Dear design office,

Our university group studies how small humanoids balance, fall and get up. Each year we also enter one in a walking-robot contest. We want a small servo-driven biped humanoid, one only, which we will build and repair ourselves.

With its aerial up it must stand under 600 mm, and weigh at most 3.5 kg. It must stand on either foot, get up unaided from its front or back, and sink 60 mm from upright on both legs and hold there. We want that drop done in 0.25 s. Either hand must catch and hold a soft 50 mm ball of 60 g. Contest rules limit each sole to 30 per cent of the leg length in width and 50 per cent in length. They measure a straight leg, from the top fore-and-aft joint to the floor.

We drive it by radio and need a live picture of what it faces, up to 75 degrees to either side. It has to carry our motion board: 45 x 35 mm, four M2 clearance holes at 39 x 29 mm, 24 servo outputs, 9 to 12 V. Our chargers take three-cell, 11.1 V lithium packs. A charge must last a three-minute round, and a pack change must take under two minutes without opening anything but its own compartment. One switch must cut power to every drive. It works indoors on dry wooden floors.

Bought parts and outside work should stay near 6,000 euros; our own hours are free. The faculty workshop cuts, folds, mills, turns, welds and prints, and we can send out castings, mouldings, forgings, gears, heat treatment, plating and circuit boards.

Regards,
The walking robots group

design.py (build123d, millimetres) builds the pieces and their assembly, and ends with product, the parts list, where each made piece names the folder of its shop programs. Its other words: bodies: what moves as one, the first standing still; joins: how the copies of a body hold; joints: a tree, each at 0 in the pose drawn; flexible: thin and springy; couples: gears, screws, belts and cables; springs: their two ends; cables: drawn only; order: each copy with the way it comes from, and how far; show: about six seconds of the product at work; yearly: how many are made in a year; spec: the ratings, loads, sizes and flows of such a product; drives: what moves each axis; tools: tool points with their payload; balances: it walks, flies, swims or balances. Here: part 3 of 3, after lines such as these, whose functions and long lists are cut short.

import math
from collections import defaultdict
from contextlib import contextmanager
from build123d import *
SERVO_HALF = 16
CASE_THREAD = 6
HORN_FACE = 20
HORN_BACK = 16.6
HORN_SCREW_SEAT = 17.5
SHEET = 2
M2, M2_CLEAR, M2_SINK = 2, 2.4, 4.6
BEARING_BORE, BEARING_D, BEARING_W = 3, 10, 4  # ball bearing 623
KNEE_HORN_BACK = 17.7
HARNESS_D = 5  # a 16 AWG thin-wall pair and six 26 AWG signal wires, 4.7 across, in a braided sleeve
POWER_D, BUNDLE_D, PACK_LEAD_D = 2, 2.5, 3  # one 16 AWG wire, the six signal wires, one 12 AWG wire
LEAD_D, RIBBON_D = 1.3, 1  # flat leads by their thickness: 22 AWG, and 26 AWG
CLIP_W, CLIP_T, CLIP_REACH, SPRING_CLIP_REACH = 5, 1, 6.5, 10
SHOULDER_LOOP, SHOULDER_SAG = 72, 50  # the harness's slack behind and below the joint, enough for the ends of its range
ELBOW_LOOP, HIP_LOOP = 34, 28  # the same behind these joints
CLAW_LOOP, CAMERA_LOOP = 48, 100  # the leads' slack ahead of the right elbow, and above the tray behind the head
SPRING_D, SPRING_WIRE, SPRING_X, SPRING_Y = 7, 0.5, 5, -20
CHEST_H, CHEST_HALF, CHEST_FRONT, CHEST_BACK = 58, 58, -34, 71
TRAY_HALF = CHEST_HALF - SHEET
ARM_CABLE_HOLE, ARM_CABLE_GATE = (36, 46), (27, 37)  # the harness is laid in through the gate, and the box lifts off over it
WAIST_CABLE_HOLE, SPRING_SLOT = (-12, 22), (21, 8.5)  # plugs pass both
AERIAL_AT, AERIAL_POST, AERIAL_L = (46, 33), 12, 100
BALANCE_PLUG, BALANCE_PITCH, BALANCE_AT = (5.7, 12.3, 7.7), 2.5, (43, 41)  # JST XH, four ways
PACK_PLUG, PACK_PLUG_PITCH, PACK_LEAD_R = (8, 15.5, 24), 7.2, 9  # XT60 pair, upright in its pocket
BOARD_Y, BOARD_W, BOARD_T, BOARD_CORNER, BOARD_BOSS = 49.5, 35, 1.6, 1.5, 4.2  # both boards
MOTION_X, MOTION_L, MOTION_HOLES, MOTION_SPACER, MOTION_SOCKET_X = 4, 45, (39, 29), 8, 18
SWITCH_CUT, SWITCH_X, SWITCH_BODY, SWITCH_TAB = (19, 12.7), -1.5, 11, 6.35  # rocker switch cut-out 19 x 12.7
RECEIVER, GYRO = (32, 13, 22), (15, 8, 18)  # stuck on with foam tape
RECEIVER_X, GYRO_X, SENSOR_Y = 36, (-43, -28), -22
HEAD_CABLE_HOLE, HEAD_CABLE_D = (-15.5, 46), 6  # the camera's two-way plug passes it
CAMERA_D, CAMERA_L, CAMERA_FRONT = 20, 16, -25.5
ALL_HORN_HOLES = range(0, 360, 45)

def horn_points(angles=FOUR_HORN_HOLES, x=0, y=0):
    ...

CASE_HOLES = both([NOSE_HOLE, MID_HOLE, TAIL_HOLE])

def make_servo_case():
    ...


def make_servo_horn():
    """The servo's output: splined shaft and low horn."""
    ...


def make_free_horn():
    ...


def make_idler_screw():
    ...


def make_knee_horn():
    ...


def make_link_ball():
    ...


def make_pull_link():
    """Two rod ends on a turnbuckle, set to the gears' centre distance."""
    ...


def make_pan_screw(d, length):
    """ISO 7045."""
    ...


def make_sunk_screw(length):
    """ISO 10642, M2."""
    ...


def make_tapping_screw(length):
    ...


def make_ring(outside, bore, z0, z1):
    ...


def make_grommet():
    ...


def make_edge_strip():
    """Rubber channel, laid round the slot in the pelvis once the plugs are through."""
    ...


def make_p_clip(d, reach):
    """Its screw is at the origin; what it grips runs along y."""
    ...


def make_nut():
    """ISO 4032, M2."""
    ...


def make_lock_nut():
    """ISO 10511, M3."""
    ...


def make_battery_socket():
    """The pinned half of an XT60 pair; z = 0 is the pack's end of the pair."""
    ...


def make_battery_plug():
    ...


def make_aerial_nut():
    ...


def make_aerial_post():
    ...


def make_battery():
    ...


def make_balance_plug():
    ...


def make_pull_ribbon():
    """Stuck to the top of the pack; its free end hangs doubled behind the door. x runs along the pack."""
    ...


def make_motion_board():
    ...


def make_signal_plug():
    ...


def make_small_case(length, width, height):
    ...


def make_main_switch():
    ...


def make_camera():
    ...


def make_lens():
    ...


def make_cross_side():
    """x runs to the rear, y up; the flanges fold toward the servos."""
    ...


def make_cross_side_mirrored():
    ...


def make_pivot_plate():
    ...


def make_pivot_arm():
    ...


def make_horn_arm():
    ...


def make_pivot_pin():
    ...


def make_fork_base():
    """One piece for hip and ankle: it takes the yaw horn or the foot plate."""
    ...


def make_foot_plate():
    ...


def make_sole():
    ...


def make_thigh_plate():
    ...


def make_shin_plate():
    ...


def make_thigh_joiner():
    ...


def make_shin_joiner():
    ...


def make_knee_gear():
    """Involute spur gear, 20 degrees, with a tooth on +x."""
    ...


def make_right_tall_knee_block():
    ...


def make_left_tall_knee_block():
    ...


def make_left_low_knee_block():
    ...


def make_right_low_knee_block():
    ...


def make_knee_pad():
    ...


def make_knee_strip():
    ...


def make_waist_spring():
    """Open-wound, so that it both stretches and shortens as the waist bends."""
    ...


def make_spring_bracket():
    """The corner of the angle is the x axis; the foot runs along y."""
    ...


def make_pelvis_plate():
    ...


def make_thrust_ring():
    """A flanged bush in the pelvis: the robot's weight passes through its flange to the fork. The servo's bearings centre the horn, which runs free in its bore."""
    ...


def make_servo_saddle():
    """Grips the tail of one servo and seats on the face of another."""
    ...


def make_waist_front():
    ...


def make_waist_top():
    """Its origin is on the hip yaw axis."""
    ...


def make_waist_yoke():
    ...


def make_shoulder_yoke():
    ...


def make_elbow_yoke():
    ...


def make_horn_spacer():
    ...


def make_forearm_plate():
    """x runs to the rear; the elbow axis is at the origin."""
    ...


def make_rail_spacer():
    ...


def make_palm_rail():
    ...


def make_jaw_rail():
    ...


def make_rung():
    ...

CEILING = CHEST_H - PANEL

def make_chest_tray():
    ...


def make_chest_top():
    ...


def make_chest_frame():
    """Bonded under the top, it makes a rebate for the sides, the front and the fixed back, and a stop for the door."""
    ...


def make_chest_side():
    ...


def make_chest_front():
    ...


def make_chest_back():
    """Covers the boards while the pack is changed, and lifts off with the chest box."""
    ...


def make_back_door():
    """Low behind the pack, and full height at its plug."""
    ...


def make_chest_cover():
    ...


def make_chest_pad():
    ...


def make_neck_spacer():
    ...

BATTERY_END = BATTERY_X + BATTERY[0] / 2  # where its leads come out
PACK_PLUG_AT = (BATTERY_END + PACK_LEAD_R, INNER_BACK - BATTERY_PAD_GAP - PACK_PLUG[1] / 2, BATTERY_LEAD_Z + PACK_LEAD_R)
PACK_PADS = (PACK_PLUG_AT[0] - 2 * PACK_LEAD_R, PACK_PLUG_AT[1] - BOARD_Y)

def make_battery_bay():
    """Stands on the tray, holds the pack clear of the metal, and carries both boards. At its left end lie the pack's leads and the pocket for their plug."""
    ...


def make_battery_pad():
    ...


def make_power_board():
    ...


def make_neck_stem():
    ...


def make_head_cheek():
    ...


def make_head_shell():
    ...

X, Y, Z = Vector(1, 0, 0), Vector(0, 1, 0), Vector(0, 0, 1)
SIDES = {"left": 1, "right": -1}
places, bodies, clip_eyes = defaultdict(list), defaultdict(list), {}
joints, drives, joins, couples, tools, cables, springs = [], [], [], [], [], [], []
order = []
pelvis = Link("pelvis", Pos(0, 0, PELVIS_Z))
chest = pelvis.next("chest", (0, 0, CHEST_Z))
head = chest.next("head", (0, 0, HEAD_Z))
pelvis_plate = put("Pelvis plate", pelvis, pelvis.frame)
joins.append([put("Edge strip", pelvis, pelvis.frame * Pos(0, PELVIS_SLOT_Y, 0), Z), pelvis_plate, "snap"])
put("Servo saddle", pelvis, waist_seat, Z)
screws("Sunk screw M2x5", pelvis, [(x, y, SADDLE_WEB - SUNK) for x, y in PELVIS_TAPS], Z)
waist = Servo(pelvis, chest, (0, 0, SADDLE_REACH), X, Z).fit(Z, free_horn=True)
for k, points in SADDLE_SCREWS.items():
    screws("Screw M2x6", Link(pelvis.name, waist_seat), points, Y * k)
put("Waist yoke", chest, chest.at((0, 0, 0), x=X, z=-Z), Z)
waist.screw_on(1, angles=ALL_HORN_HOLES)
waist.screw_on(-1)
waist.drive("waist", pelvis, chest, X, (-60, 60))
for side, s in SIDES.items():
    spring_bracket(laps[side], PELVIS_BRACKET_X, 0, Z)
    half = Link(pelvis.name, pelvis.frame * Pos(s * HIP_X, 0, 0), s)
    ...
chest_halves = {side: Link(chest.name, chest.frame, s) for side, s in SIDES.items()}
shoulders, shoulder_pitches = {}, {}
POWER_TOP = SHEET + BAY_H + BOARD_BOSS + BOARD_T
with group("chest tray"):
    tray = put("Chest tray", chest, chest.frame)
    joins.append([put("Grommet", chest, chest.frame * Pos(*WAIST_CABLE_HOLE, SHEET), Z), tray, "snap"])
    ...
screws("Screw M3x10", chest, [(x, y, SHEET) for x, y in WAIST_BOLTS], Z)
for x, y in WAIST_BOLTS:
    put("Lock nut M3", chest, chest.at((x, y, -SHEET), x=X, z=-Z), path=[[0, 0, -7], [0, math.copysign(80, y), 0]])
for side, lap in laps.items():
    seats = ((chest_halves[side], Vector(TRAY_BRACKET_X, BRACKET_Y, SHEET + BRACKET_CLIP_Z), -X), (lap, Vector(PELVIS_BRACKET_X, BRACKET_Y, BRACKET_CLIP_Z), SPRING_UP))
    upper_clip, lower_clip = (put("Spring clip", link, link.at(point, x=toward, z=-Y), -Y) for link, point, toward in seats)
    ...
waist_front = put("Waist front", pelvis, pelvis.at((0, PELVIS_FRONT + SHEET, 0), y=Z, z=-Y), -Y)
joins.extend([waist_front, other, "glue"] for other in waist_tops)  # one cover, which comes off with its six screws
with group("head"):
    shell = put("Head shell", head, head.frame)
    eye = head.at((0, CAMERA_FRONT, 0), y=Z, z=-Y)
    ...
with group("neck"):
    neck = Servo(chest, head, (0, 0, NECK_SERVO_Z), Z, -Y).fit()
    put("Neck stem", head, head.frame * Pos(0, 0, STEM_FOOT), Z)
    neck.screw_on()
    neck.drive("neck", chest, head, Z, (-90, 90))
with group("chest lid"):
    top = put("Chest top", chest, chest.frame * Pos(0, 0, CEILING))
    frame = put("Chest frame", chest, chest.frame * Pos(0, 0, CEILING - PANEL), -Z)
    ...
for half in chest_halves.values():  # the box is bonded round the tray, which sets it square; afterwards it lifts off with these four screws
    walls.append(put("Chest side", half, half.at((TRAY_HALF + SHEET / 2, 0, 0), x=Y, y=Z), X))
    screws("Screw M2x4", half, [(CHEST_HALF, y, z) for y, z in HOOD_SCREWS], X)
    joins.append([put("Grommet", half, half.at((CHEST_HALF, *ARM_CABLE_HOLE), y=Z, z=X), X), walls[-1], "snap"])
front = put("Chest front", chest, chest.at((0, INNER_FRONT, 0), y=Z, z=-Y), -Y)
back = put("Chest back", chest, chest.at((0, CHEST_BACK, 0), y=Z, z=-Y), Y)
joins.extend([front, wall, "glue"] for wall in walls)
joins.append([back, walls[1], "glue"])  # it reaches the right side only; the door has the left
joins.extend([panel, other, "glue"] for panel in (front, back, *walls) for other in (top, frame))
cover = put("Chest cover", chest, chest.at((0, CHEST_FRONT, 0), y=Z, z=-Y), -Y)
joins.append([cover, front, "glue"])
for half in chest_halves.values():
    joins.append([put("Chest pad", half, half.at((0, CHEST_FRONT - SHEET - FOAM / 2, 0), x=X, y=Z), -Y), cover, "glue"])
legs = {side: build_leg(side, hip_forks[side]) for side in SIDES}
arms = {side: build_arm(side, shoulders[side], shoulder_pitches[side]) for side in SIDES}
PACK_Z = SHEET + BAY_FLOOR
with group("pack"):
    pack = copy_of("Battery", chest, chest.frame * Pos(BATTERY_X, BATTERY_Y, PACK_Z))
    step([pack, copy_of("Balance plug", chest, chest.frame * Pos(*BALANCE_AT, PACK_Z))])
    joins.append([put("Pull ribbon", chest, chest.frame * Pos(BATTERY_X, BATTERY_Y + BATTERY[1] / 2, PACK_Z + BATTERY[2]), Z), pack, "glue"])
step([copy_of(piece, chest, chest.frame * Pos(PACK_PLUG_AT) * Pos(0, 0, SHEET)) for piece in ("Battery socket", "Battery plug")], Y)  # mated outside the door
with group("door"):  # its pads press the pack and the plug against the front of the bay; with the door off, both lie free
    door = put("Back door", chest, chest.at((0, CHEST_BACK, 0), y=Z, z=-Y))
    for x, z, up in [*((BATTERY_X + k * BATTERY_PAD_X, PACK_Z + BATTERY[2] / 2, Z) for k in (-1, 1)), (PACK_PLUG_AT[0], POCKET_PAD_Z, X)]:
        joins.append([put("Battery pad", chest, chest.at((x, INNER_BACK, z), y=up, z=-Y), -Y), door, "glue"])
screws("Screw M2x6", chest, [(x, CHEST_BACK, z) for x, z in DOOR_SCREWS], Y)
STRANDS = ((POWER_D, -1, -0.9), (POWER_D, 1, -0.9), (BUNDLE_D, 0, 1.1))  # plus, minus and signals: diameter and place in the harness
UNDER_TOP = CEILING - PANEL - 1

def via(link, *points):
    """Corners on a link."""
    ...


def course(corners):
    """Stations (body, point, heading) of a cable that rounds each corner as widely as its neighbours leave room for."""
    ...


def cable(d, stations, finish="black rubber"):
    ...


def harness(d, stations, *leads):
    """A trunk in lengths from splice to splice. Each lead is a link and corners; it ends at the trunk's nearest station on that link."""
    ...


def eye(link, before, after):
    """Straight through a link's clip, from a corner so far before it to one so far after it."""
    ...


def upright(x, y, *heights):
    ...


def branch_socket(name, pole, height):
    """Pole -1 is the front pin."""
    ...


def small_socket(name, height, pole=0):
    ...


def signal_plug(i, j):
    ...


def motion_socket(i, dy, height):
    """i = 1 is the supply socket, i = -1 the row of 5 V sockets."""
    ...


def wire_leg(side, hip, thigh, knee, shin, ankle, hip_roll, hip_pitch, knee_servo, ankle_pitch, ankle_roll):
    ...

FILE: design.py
def wire_arm(side, shoulder, upper, elbow, forearm, roll, twist, bend, claw):
    s, half = SIDES[side], chest_halves[side]
    y, z = ARM_CABLE_HOLE
    middle, run = clip_eyes[upper.name]
    entry = middle - run * CLIP_W / 2
    inner, outer = TRAY_HALF - 4, CHEST_HALF + 1
    for k, (d, u, v) in enumerate(STRANDS):
        if d == POWER_D:
            way = [(-16, y + u, 53.5), (28, y + u, 53.5), (40, y + u, z + v)] if s > 0 else [(-32.5, 25 + u, 52), (-44, 25 + u, z + v), (-46, y + u, z + v)]
            cable(d, course(branch_socket(f"{side} arm", u, 53.3 + 0.7 * u) + via(chest, *way) + via(half, (inner, y + u, z + v))))
        else:
            cable(RIBBON_D, course(signal_plug(s, -1) + via(half, (18, y, UNDER_TOP), (26, y, z + v), (inner, y, z + v))))
        cable(d, course(via(half, (outer, y + u, z + v), (outer + 7, y + u, z + v), (103 - 5 * k, 62 + k, 44 - 4 * k))
                        + via(shoulder, (8 - 4 * k, SHOULDER_LOOP, -SHOULDER_SAG - 4 * k)) + via(upper, entry - run * 14 + Vector(u, 0, v), entry + Vector(u, 0, v))))
    if s > 0:
        sixth = neck.socket(X, 5) + via(chest, (18.6, 10, 40), (27, -8, 38), (36, 0, 40), (36, 30, 46))
    else:
        sixth = (waist.socket(Y, 10) + via(pelvis, (-8, 42, 30), (-11, 36, 50))
                 + via(chest, (*WAIST_CABLE_HOLE, -9), (*WAIST_CABLE_HOLE, 6), (-19, 22, 12), (-19, 22, 42), (-36, 32, 44)))
    harness(HARNESS_D, course(via(half, (inner, y, z), (outer, y, z))), (chest, sixth), (chest, shoulder_pitches[side].socket(Z, 9) + via(half, (44, 30, 42))))
    claw_lead = ((forearm, claw.socket(Y, 10) + via(forearm, (-26, 23, -39), (-26, 10, -43))) if s > 0 else
                 (upper, claw.socket(-Y, 14) + via(forearm, (-10, -36, -26), (2, -36, -2)) + via(elbow, (0, -CLAW_LOOP, 24)) + via(upper, (-24, -12, -58))))
    harness(HARNESS_D, course(eye(upper, 0, 17)[1:] + via(upper, (-23, 10, -62)) + via(elbow, (-30, ELBOW_LOOP, 20), (-30, ELBOW_LOOP, -16)) + eye(forearm, 16, 3)),
            (upper, roll.socket(X, 5.5) + via(upper, (19, 12, -22), (18.5, 28, -28), (-4, 42, -27), (-19, 40, -28))),
            (upper, twist.socket(X, 5.5) + via(upper, (19, 24, -42), (18, 34, -42), (-19, 34, -42))),
            (forearm, bend.socket(Z) + via(forearm, (-7.5, 26, 17.3), (-22, 34, 17), (-27, 20, -14))),
            claw_lead)


for side in SIDES:
    wire_leg(side, **legs[side])
    wire_arm(side, **arms[side])
for k, finish in ((-1, "red rubber"), (1, "black rubber")):
    x, y, z = PACK_PLUG_AT[0], PACK_PLUG_AT[1] + k * PACK_PLUG_PITCH / 2, SHEET + PACK_PLUG_AT[2]
    arch = z + PACK_PLUG[2] + PACK_LEAD_R
    cable(PACK_LEAD_D, course(via(chest, (BATTERY_END, y, z - PACK_LEAD_R)) + upright(x, y, z - PACK_LEAD_R, z)), finish)
    cable(PACK_LEAD_D, course(upright(x, y, z + PACK_PLUG[2], arch) + upright(PACK_PADS[0], y, arch, POWER_TOP)), finish)
    tab = CHEST_H - SWITCH_BODY - SWITCH_TAB + 2
    cable(RIBBON_D, course(via(chest, (SWITCH_X + 3.5 * k, BOARD_Y - 2.4, tab), (SWITCH_X + 3.5 * k, 43.4 + 0.6 * k, tab), (26 + k, 43.4 + 0.6 * k, tab), (27.5 + k, 34, 40),
                               (25 + k, k - 4, 37), (36 - k, k - 4, 37), (35 - k, 34, 40)) + small_socket("switch", 41.5, -k)[::-1]), finish)
for k in range(4):  # the balance lead has a wire from each end of each cell
    x, y, z = BALANCE_AT[0], BALANCE_AT[1] + (k - 1.5) * BALANCE_PITCH, PACK_Z + BALANCE_PLUG[2]
    cable(RIBBON_D, course(via(chest, (BATTERY_END, y, z + 3.5)) + upright(x, y, z + 3.5, z - 3)), "white rubber")
cable(LEAD_D, course(small_socket("motion board", 42) + via(chest, (28, 42, 44), (27, 42, 52)) + motion_socket(1, 0, 52)[::-1]), "red rubber")
for x, top, dy in ((RECEIVER_X, RECEIVER[2], 3.8), (GYRO_X[0], GYRO[2], 1.3), (GYRO_X[1], GYRO[2], -1.3)):
    across = [(20, -17, 37), (-12, -17, 37), (-21, -8, 39), (-21, 12, 43)] if x > 0 else []
    cable(RIBBON_D, course(upright(x, SENSOR_Y, SHEET + top - 3, 37) + via(chest, *across, (-21, 34, 46 + dy / 2), (-20.5, BOARD_Y + dy, 49)) + motion_socket(-1, dy, 49)[::-1]))
AERIAL_TOP = CHEST_H + AERIAL_POST + AERIAL_L
cable(1, course(upright(RECEIVER_X + 2.5, SENSOR_Y, SHEET + RECEIVER[2] - 3, 40) + via(chest, (AERIAL_AT[0], 22, 47)) + upright(*AERIAL_AT, 47, 51, AERIAL_TOP, AERIAL_TOP + 7)
                + via(chest, (34, 28, AERIAL_TOP + 7), (36, 26, 76), (48, 12, 68), (58, -12, CHEST_H + 3), (63, -24, 56), (61, -29, 36), (70, -30, 22), (62, -30, 8), (65, -29, -6), (57, -27, -14))))
cable(LEAD_D, course(via(head, (0, CAMERA_FRONT + CAMERA_L, 0), (0, 0, 0), (0, 12, -8), (0, 36, -8)) + via(chest, (6, 66, CAMERA_LOOP), (-12, 68, 70))
                     + upright(*HEAD_CABLE_HOLE, 68, CEILING) + motion_socket(-1, -3.8, 50)[::-1]))


def stride(lifted, standing):
    """Weight over one foot, and the other leg raised."""
    return {f"{lifted} hip roll": 12, f"{standing} hip roll": -10, f"{lifted} ankle roll": -12, f"{standing} ankle roll": 10,
            f"{lifted} hip pitch": -38, f"{lifted} upper knee": 22, f"{lifted} ankle pitch": -6, f"{lifted} hip yaw": 15,
            f"{standing} hip pitch": 0, f"{standing} upper knee": 0, f"{standing} ankle pitch": 0, f"{standing} hip yaw": 0,
            f"{lifted} shoulder pitch": -20, f"{standing} shoulder pitch": 40, "neck": 50 * SIDES[lifted]}


def on_both_sides(**angles):
    return {f"{side} {name.replace('_', ' ')}": angle for name, angle in angles.items() for side in SIDES}


show = [
    {"move": {**on_both_sides(hip_pitch=-18, upper_knee=18, ankle_pitch=-18, shoulder_pitch=55, elbow=25, claw=60), "waist": 15}, "seconds": 1.1},
    {"move": on_both_sides(claw=-10), "seconds": 0.5},
    {"move": {**on_both_sides(hip_pitch=0, upper_knee=0, ankle_pitch=0, shoulder_pitch=20, shoulder_roll=85, arm_twist=-70, elbow=55), "waist": 0}, "seconds": 1.1},
    {"move": {**stride("left", "right"), **on_both_sides(shoulder_roll=25, arm_twist=-10, elbow=40)}, "seconds": 1.1},
    {"move": stride("right", "left"), "seconds": 1.3},
    {"move": {drive["joint"]: 0 for drive in drives}, "seconds": 1},
]


def copies(piece, shape):
    return [place * shape for place in places[piece]]


if __name__ == "__main__":
    assembly = Compound(children=[
        *copies("Pelvis plate", make_pelvis_plate()),  # Pelvis plate
        *copies("Servo saddle", make_servo_saddle()),  # Servo saddle
        *copies("Waist front", make_waist_front()),  # Waist front
        *copies("Waist top", make_waist_top()),  # Waist top
        *copies("Waist yoke", make_waist_yoke()),  # Waist yoke
        *copies("Spring bracket", make_spring_bracket()),  # Spring bracket
        *copies("Thrust ring", make_thrust_ring()),  # Thrust ring
        *copies("Fork base", make_fork_base()),  # Fork base
        *copies("Pivot arm", make_pivot_arm()),  # Pivot arm
        *copies("Horn arm", make_horn_arm()),  # Horn arm
        *copies("Pivot pin", make_pivot_pin()),  # Pivot pin
        *copies("Pivot plate", make_pivot_plate()),  # Pivot plate
        *copies("Cross side", make_cross_side()),  # Cross side
        *copies("Cross side mirrored", make_cross_side_mirrored()),  # Cross side mirrored
        *copies("Thigh plate", make_thigh_plate()),  # Thigh plate
        *copies("Thigh joiner", make_thigh_joiner()),  # Thigh joiner
        *copies("Shin plate", make_shin_plate()),  # Shin plate
        *copies("Shin joiner", make_shin_joiner()),  # Shin joiner
        *copies("Left tall knee block", make_left_tall_knee_block()),  # Left tall knee block
        *copies("Right tall knee block", make_right_tall_knee_block()),  # Right tall knee block
        *copies("Left low knee block", make_left_low_knee_block()),  # Left low knee block
        *copies("Right low knee block", make_right_low_knee_block()),  # Right low knee block
        *copies("Knee gear", make_knee_gear()),  # Knee gear
        *copies("Knee pad", make_knee_pad()),  # Knee pad
        *copies("Knee strip", make_knee_strip()),  # Knee strip
        *copies("Foot plate", make_foot_plate()),  # Foot plate
        *copies("Sole", make_sole()),  # Sole
        *copies("Chest tray", make_chest_tray()),  # Chest tray
        *copies("Chest top", make_chest_top()),  # Chest top
        *copies("Chest frame", make_chest_frame()),  # Chest frame
        *copies("Chest side", make_chest_side()),  # Chest side
        *copies("Chest front", make_chest_front()),  # Chest front
        *copies("Chest back", make_chest_back()),  # Chest back
        *copies("Chest cover", make_chest_cover()),  # Chest cover
        *copies("Chest pad", make_chest_pad()),  # Chest pad
        *copies("Battery bay", make_battery_bay()),  # Battery bay
        *copies("Battery pad", make_battery_pad()),  # Battery pad
        *copies("Back door", make_back_door()),  # Back door
        *copies("Power board", make_power_board()),  # Power board
        *copies("Neck spacer", make_neck_spacer()),  # Neck spacer
        *copies("Neck stem", make_neck_stem()),  # Neck stem
        *copies("Head shell", make_head_shell()),  # Head shell
        *copies("Head cheek", make_head_cheek()),  # Head cheek
        *copies("Shoulder yoke", make_shoulder_yoke()),  # Shoulder yoke
        *copies("Elbow yoke", make_elbow_yoke()),  # Elbow yoke
        *copies("Horn spacer", make_horn_spacer()),  # Horn spacer
        *copies("Forearm plate", make_forearm_plate()),  # Forearm plate
        *copies("Rail spacer", make_rail_spacer()),  # Rail spacer
        *copies("Palm rail", make_palm_rail()),  # Palm rail
        *copies("Jaw rail", make_jaw_rail()),  # Jaw rail
        *copies("Rung", make_rung()),  # Rung
        *copies("Servo case", make_servo_case()),  # Servo case
        *copies("Servo horn", make_servo_horn()),  # Servo horn
        *copies("Free horn", make_free_horn()),  # Free horn
        *copies("Idler screw", make_idler_screw()),  # Idler screw
        *copies("Knee horn", make_knee_horn()),  # Knee horn
        *copies("Pull link", make_pull_link()),  # Pull link
        *copies("Link ball", make_link_ball()),  # Link ball
        *copies("Bearing outer ring", make_ring(BEARING_D, 5.3, 0, BEARING_W)),  # Bearing outer ring
        *copies("Bearing inner ring", make_ring(5.2, BEARING_BORE, 0, BEARING_W)),  # Bearing inner ring
        *copies("Battery", make_battery()),  # Battery
        *copies("Balance plug", make_balance_plug()),  # Balance plug
        *copies("Pull ribbon", make_pull_ribbon()),  # Pull ribbon
        *copies("Battery socket", make_battery_socket()),  # Battery socket
        *copies("Battery plug", make_battery_plug()),  # Battery plug
        *copies("Motion board", make_motion_board()),  # Motion board
        *copies("Board spacer", make_ring(4.5, M2_CLEAR, 0, MOTION_SPACER)),  # Board spacer

        *copies("Signal plug", make_signal_plug()),  # Signal plug
        *copies("Receiver", make_small_case(*RECEIVER)),  # Receiver
        *copies("Gyro", make_small_case(*GYRO)),  # Gyro
        *copies("Main switch", make_main_switch()),  # Main switch
        *copies("Camera", make_camera()),  # Camera
        *copies("Lens", make_lens()),  # Lens
        *copies("Aerial post", make_aerial_post()),  # Aerial post
        *copies("Aerial nut", make_aerial_nut()),  # Aerial nut
        *copies("Aerial tube", make_ring(4.5, 2.94, 0, AERIAL_L)),  # Aerial tube
        *copies("Grommet", make_grommet()),  # Grommet
        *copies("Edge strip", make_edge_strip()),  # Edge strip
        *copies("Cable clip", make_p_clip(HARNESS_D, CLIP_REACH)),  # Cable clip
        *copies("Spring clip", make_p_clip(SPRING_D, SPRING_CLIP_REACH)),  # Spring clip
        *copies("Waist spring", make_waist_spring()),  # Waist spring
        *copies("Horn sleeve", make_ring(6, 3.2, HORN_SCREW_SEAT, HORN_FACE)),  # Horn sleeve
        *copies("Nut M2", make_nut()),  # Nut M2
        *copies("Lock nut M3", make_lock_nut()),  # Lock nut M3
        *copies("Insert M2", make_ring(3, M2, -4, 0)),  # Insert M2
        *copies("Washer M3", make_ring(7, 3.2, 0, 0.5)),  # Washer M3
        *copies("Screw M2x4", make_pan_screw(2, 4)),  # Screw M2x4
        *copies("Screw M2x5", make_pan_screw(2, 5)),  # Screw M2x5
        *copies("Screw M2x6", make_pan_screw(2, 6)),  # Screw M2x6
        *copies("Screw M2x8", make_pan_screw(2, 8)),  # Screw M2x8
        *copies("Screw M2x10", make_pan_screw(2, 10)),  # Screw M2x10
        *copies("Screw M2x16", make_pan_screw(2, 16)),  # Screw M2x16
        *copies("Screw M3x4", make_pan_screw(3, 4)),  # Screw M3x4
        *copies("Screw M3x6", make_pan_screw(3, 6)),  # Screw M3x6
        *copies("Screw M3x10", make_pan_screw(3, 10)),  # Screw M3x10
        *copies("Screw M3x14", make_pan_screw(3, 14)),  # Screw M3x14
        *copies("Screw M3x20", make_pan_screw(3, 20)),  # Screw M3x20
        *copies("Sunk screw M2x4", make_sunk_screw(4)),  # Sunk screw M2x4
        *copies("Sunk screw M2x5", make_sunk_screw(5)),  # Sunk screw M2x5
        *copies("Sunk screw M2x6", make_sunk_screw(6)),  # Sunk screw M2x6
        *copies("Sunk screw M2x8", make_sunk_screw(8)),  # Sunk screw M2x8
        *copies("Tapping screw", make_tapping_screw(6.5)),  # Tapping screw
        *copies("Long tapping screw", make_tapping_screw(16)),  # Long tapping screw
    ])


def tapped(d, x, y, z0, z1, male=False):
    return {"male": male, "d": d, "pitch": {2: 0.4, 3: 0.5, 4: 0.7}[d], "from": [x, y, z0], "to": [x, y, z1]}


def made(material, finish, *names):
    return {name: {"folder": name.lower().replace(" ", "_"), "material": material, "finish": finish} for name in names}


SERVO = "robot servo KRS-4014HV, 11.1 V, 4.0 N m, 0.19 s per 60 deg, metal gears, ball bearings, potentiometer, with low horn"
ROD_ENDS = "M3 turnbuckle link with two ball rod ends"
PACK = "lithium polymer battery pack 3S 11.1 V 1.3 Ah 70C, 91 A, with 12 AWG leads and balance plug"
PACK_PAIR = "XT60 connector pair, 60 A, 120 A peak"
CAMERA = "wireless camera module 5 V 0.4 W with lens"

product = {
    "name": "Servo biped humanoid robot",
    "yearly": 1,
    "balances": True,
    "pieces": {
        **made("aluminium 5052-H32", "aluminium", "Pelvis plate", "Servo saddle", "Waist yoke", "Fork base", "Pivot arm", "Horn arm", "Pivot plate", "Cross side",
               "Cross side mirrored", "Thigh plate", "Shin plate", "Left tall knee block", "Right tall knee block", "Left low knee block", "Right low knee block",
               "Foot plate", "Chest tray", "Shoulder yoke", "Elbow yoke", "Horn spacer", "Forearm plate", "Rail spacer", "Palm rail", "Jaw rail"),
        **made("aluminium 6061-T6", "black anodised", "Neck stem"),
        **made("aluminium 6063-T6", "aluminium", "Spring bracket"),
        **made("stainless steel 303", "stainless steel", "Pivot pin"),
        **made("alloy steel 42CrMo4", "brass", "Knee gear"),
        **made("acetal (POM)", "#e8eee0 plastic", "Rung", "Thrust ring"),
        **made("acetal (POM)", "#66666c plastic", "Thigh joiner"),
        **made("acetal (POM)", "#181814 plastic", "Shin joiner"),
        **made("ABS", "#cfc49a plastic", "Chest top", "Chest frame", "Chest side", "Chest front", "Chest back", "Back door", "Neck spacer"),
        **made("ABS", "#0e0f10 plastic", "Chest cover", "Waist front", "Waist top"),
        **made("foam", "#555553 plastic", "Chest pad", "Knee pad", "Knee strip", "Battery pad"),
        **made("rubber", "black rubber", "Sole"),
        **made("PA12", "white plastic", "Battery bay"),
        **made("resin", "#0e0f10 paint", "Head shell"),
        **made("resin", "#5c554e paint", "Head cheek"),
        **made("FR4", "green", "Power board"),
        "Servo case": {"bought": SERVO, "finish": "#26282c plastic", "grams": 60,
                       "threads": [*(tapped(2, x, y, k * SERVO_HALF, k * (SERVO_HALF - CASE_THREAD)) for x, y in CASE_HOLES for k in (-1, 1)),
                                   tapped(3, 0, 0, -SERVO_HALF, CASE_THREAD - SERVO_HALF)]},
        "Servo horn": {"bought": SERVO, "finish": "aluminium", "grams": 7,
                       "threads": [*(tapped(2, x, y, HORN_FACE, HORN_BACK) for x, y in horn_points(ALL_HORN_HOLES)), tapped(3, 0, 0, HORN_SCREW_SEAT, 9)]},
        "Free horn": {"bought": "servo free horn 18 mm", "finish": "aluminium", "material": "aluminium 6061-T6", "grams": 2,
                      "threads": [tapped(2, x, y, HORN_FACE, HORN_BACK) for x, y in horn_points()]},
        "Idler screw": {"bought": "shoulder screw M3, shoulder 6 x 2.6, cross recess", "finish": "stainless steel", "material": "stainless steel 303", "grams": 1.2,
                        "threads": [tapped(3, 0, 0, SERVO_HALF, 11, male=True)]},
        "Knee horn": {"bought": "thin aluminium servo free horn 18 mm with POM liner", "finish": "aluminium", "grams": 1.4,
                      "threads": [tapped(2, x, y, HORN_FACE, KNEE_HORN_BACK) for x, y in horn_points()]},
        "Pull link": {"bought": ROD_ENDS, "finish": "stainless steel", "grams": 2.5},
        "Link ball": {"bought": ROD_ENDS, "finish": "stainless steel", "grams": 1},
        "Bearing outer ring": {"bought": "BEARING 623"},
        "Bearing inner ring": {"bought": "BEARING 623"},
        "Battery": {"bought": PACK, "finish": "blue plastic", "grams": 120},
        "Balance plug": {"bought": PACK, "finish": "white plastic", "material": "PA6", "grams": 0.5},
        "Pull ribbon": {"bought": "nylon ribbon 16 x 0.3, self-adhesive at one end", "finish": "red plastic", "material": "PA6", "grams": 0.3, "flexible": True},
        "Battery socket": {"bought": PACK_PAIR, "finish": "yellow plastic", "material": "PA6", "grams": 3.5},
        "Battery plug": {"bought": PACK_PAIR, "finish": "yellow plastic", "material": "PA6", "grams": 3.5},
        "Board spacer": {"bought": "nylon spacer 4.5 x 2.4 x 8", "finish": "white plastic", "material": "PA6", "grams": 0.1},
        "Motion board": {"bought": "servo controller board RCB-3HV, 24 outputs, 9 to 12 V, 0.5 W", "finish": "green plastic", "grams": 12},
        "Signal plug": {"bought": "keyed crimp housing, 6 x 3 ways, 2.54 pitch", "finish": "black plastic", "grams": 1},
        "Receiver": {"bought": "radio control receiver 5 V 0.1 W", "finish": "black plastic", "grams": 10},
        "Gyro": {"bought": "rate gyro sensor 5 V, analogue", "finish": "black plastic", "grams": 4},
        "Main switch": {"bought": "snap-in rocker switch 21 x 15, 16 A 14 V DC", "finish": "black plastic", "material": "PA6", "grams": 4},
        "Camera": {"bought": CAMERA, "finish": "#1c2428 plastic", "grams": 8},
        "Lens": {"bought": CAMERA, "finish": "clear", "material": "glass", "grams": 0.3},
        "Aerial post": {"bought": "aerial tube mount M4", "finish": "aluminium", "grams": 0.6, "threads": [tapped(4, 0, 0, 0, -7, male=True)]},
        "Aerial nut": {"bought": "ISO4035 M4"},
        "Aerial tube": {"bought": "aerial tube 4.5 x 3 x 100", "finish": "#ff4fa0 plastic", "material": "PP", "grams": 0.8},
        "Grommet": {"bought": "rubber grommet for a 9 hole, bore 6", "finish": "black rubber", "material": "rubber", "grams": 0.3},
        "Edge strip": {"bought": "rubber edge strip for 2 mm sheet, 65 long", "finish": "black rubber", "material": "rubber", "grams": 0.3},
        "Cable clip": {"bought": "nylon P-clip for a 5 mm cable, M2", "finish": "black plastic", "material": "PA6", "grams": 0.2},
        "Spring clip": {"bought": "nylon P-clip for a 7 mm tube, M2", "finish": "black plastic", "material": "PA6", "grams": 0.3},
        "Waist spring": {"bought": "stainless steel guard spring 7 x 0.5, pitch 0.8, 83 long", "finish": "stainless steel", "material": "stainless steel 304", "grams": 3.4, "flexible": True},
        "Horn sleeve": {"bought": "aluminium spacer 6 x 3.2 x 2.5", "finish": "aluminium", "material": "aluminium 6061-T6", "grams": 0.15},
        "Nut M2": {"bought": "ISO4032 M2"},
        "Lock nut M3": {"bought": "ISO10511 M3"},
        "Insert M2": {"bought": "INSERT M2x4"},
        "Washer M3": {"bought": "ISO7089 M3"},
        "Tapping screw": {"bought": "TAPPING 2.2x6.5"},
        "Long tapping screw": {"bought": "TAPPING 2.2x16"},
        **{name: {"bought": "ISO7045 " + name.split()[-1]} for name in places if name.startswith("Screw")},
        **{name: {"bought": "ISO10642 " + name.split()[-1], "finish": "zinc steel"} for name in places if name.startswith("Sunk screw")},
    },
    "bodies": dict(bodies),
    "joins": joins,
    "joints": joints,
    "couples": couples,
    "drives": drives,
    "tools": tools,
    "springs": springs,
    "cables": cables,
    "order": order,
    "show": show,
    "spec": {"grams": 3006, "volts": 11.1},
}
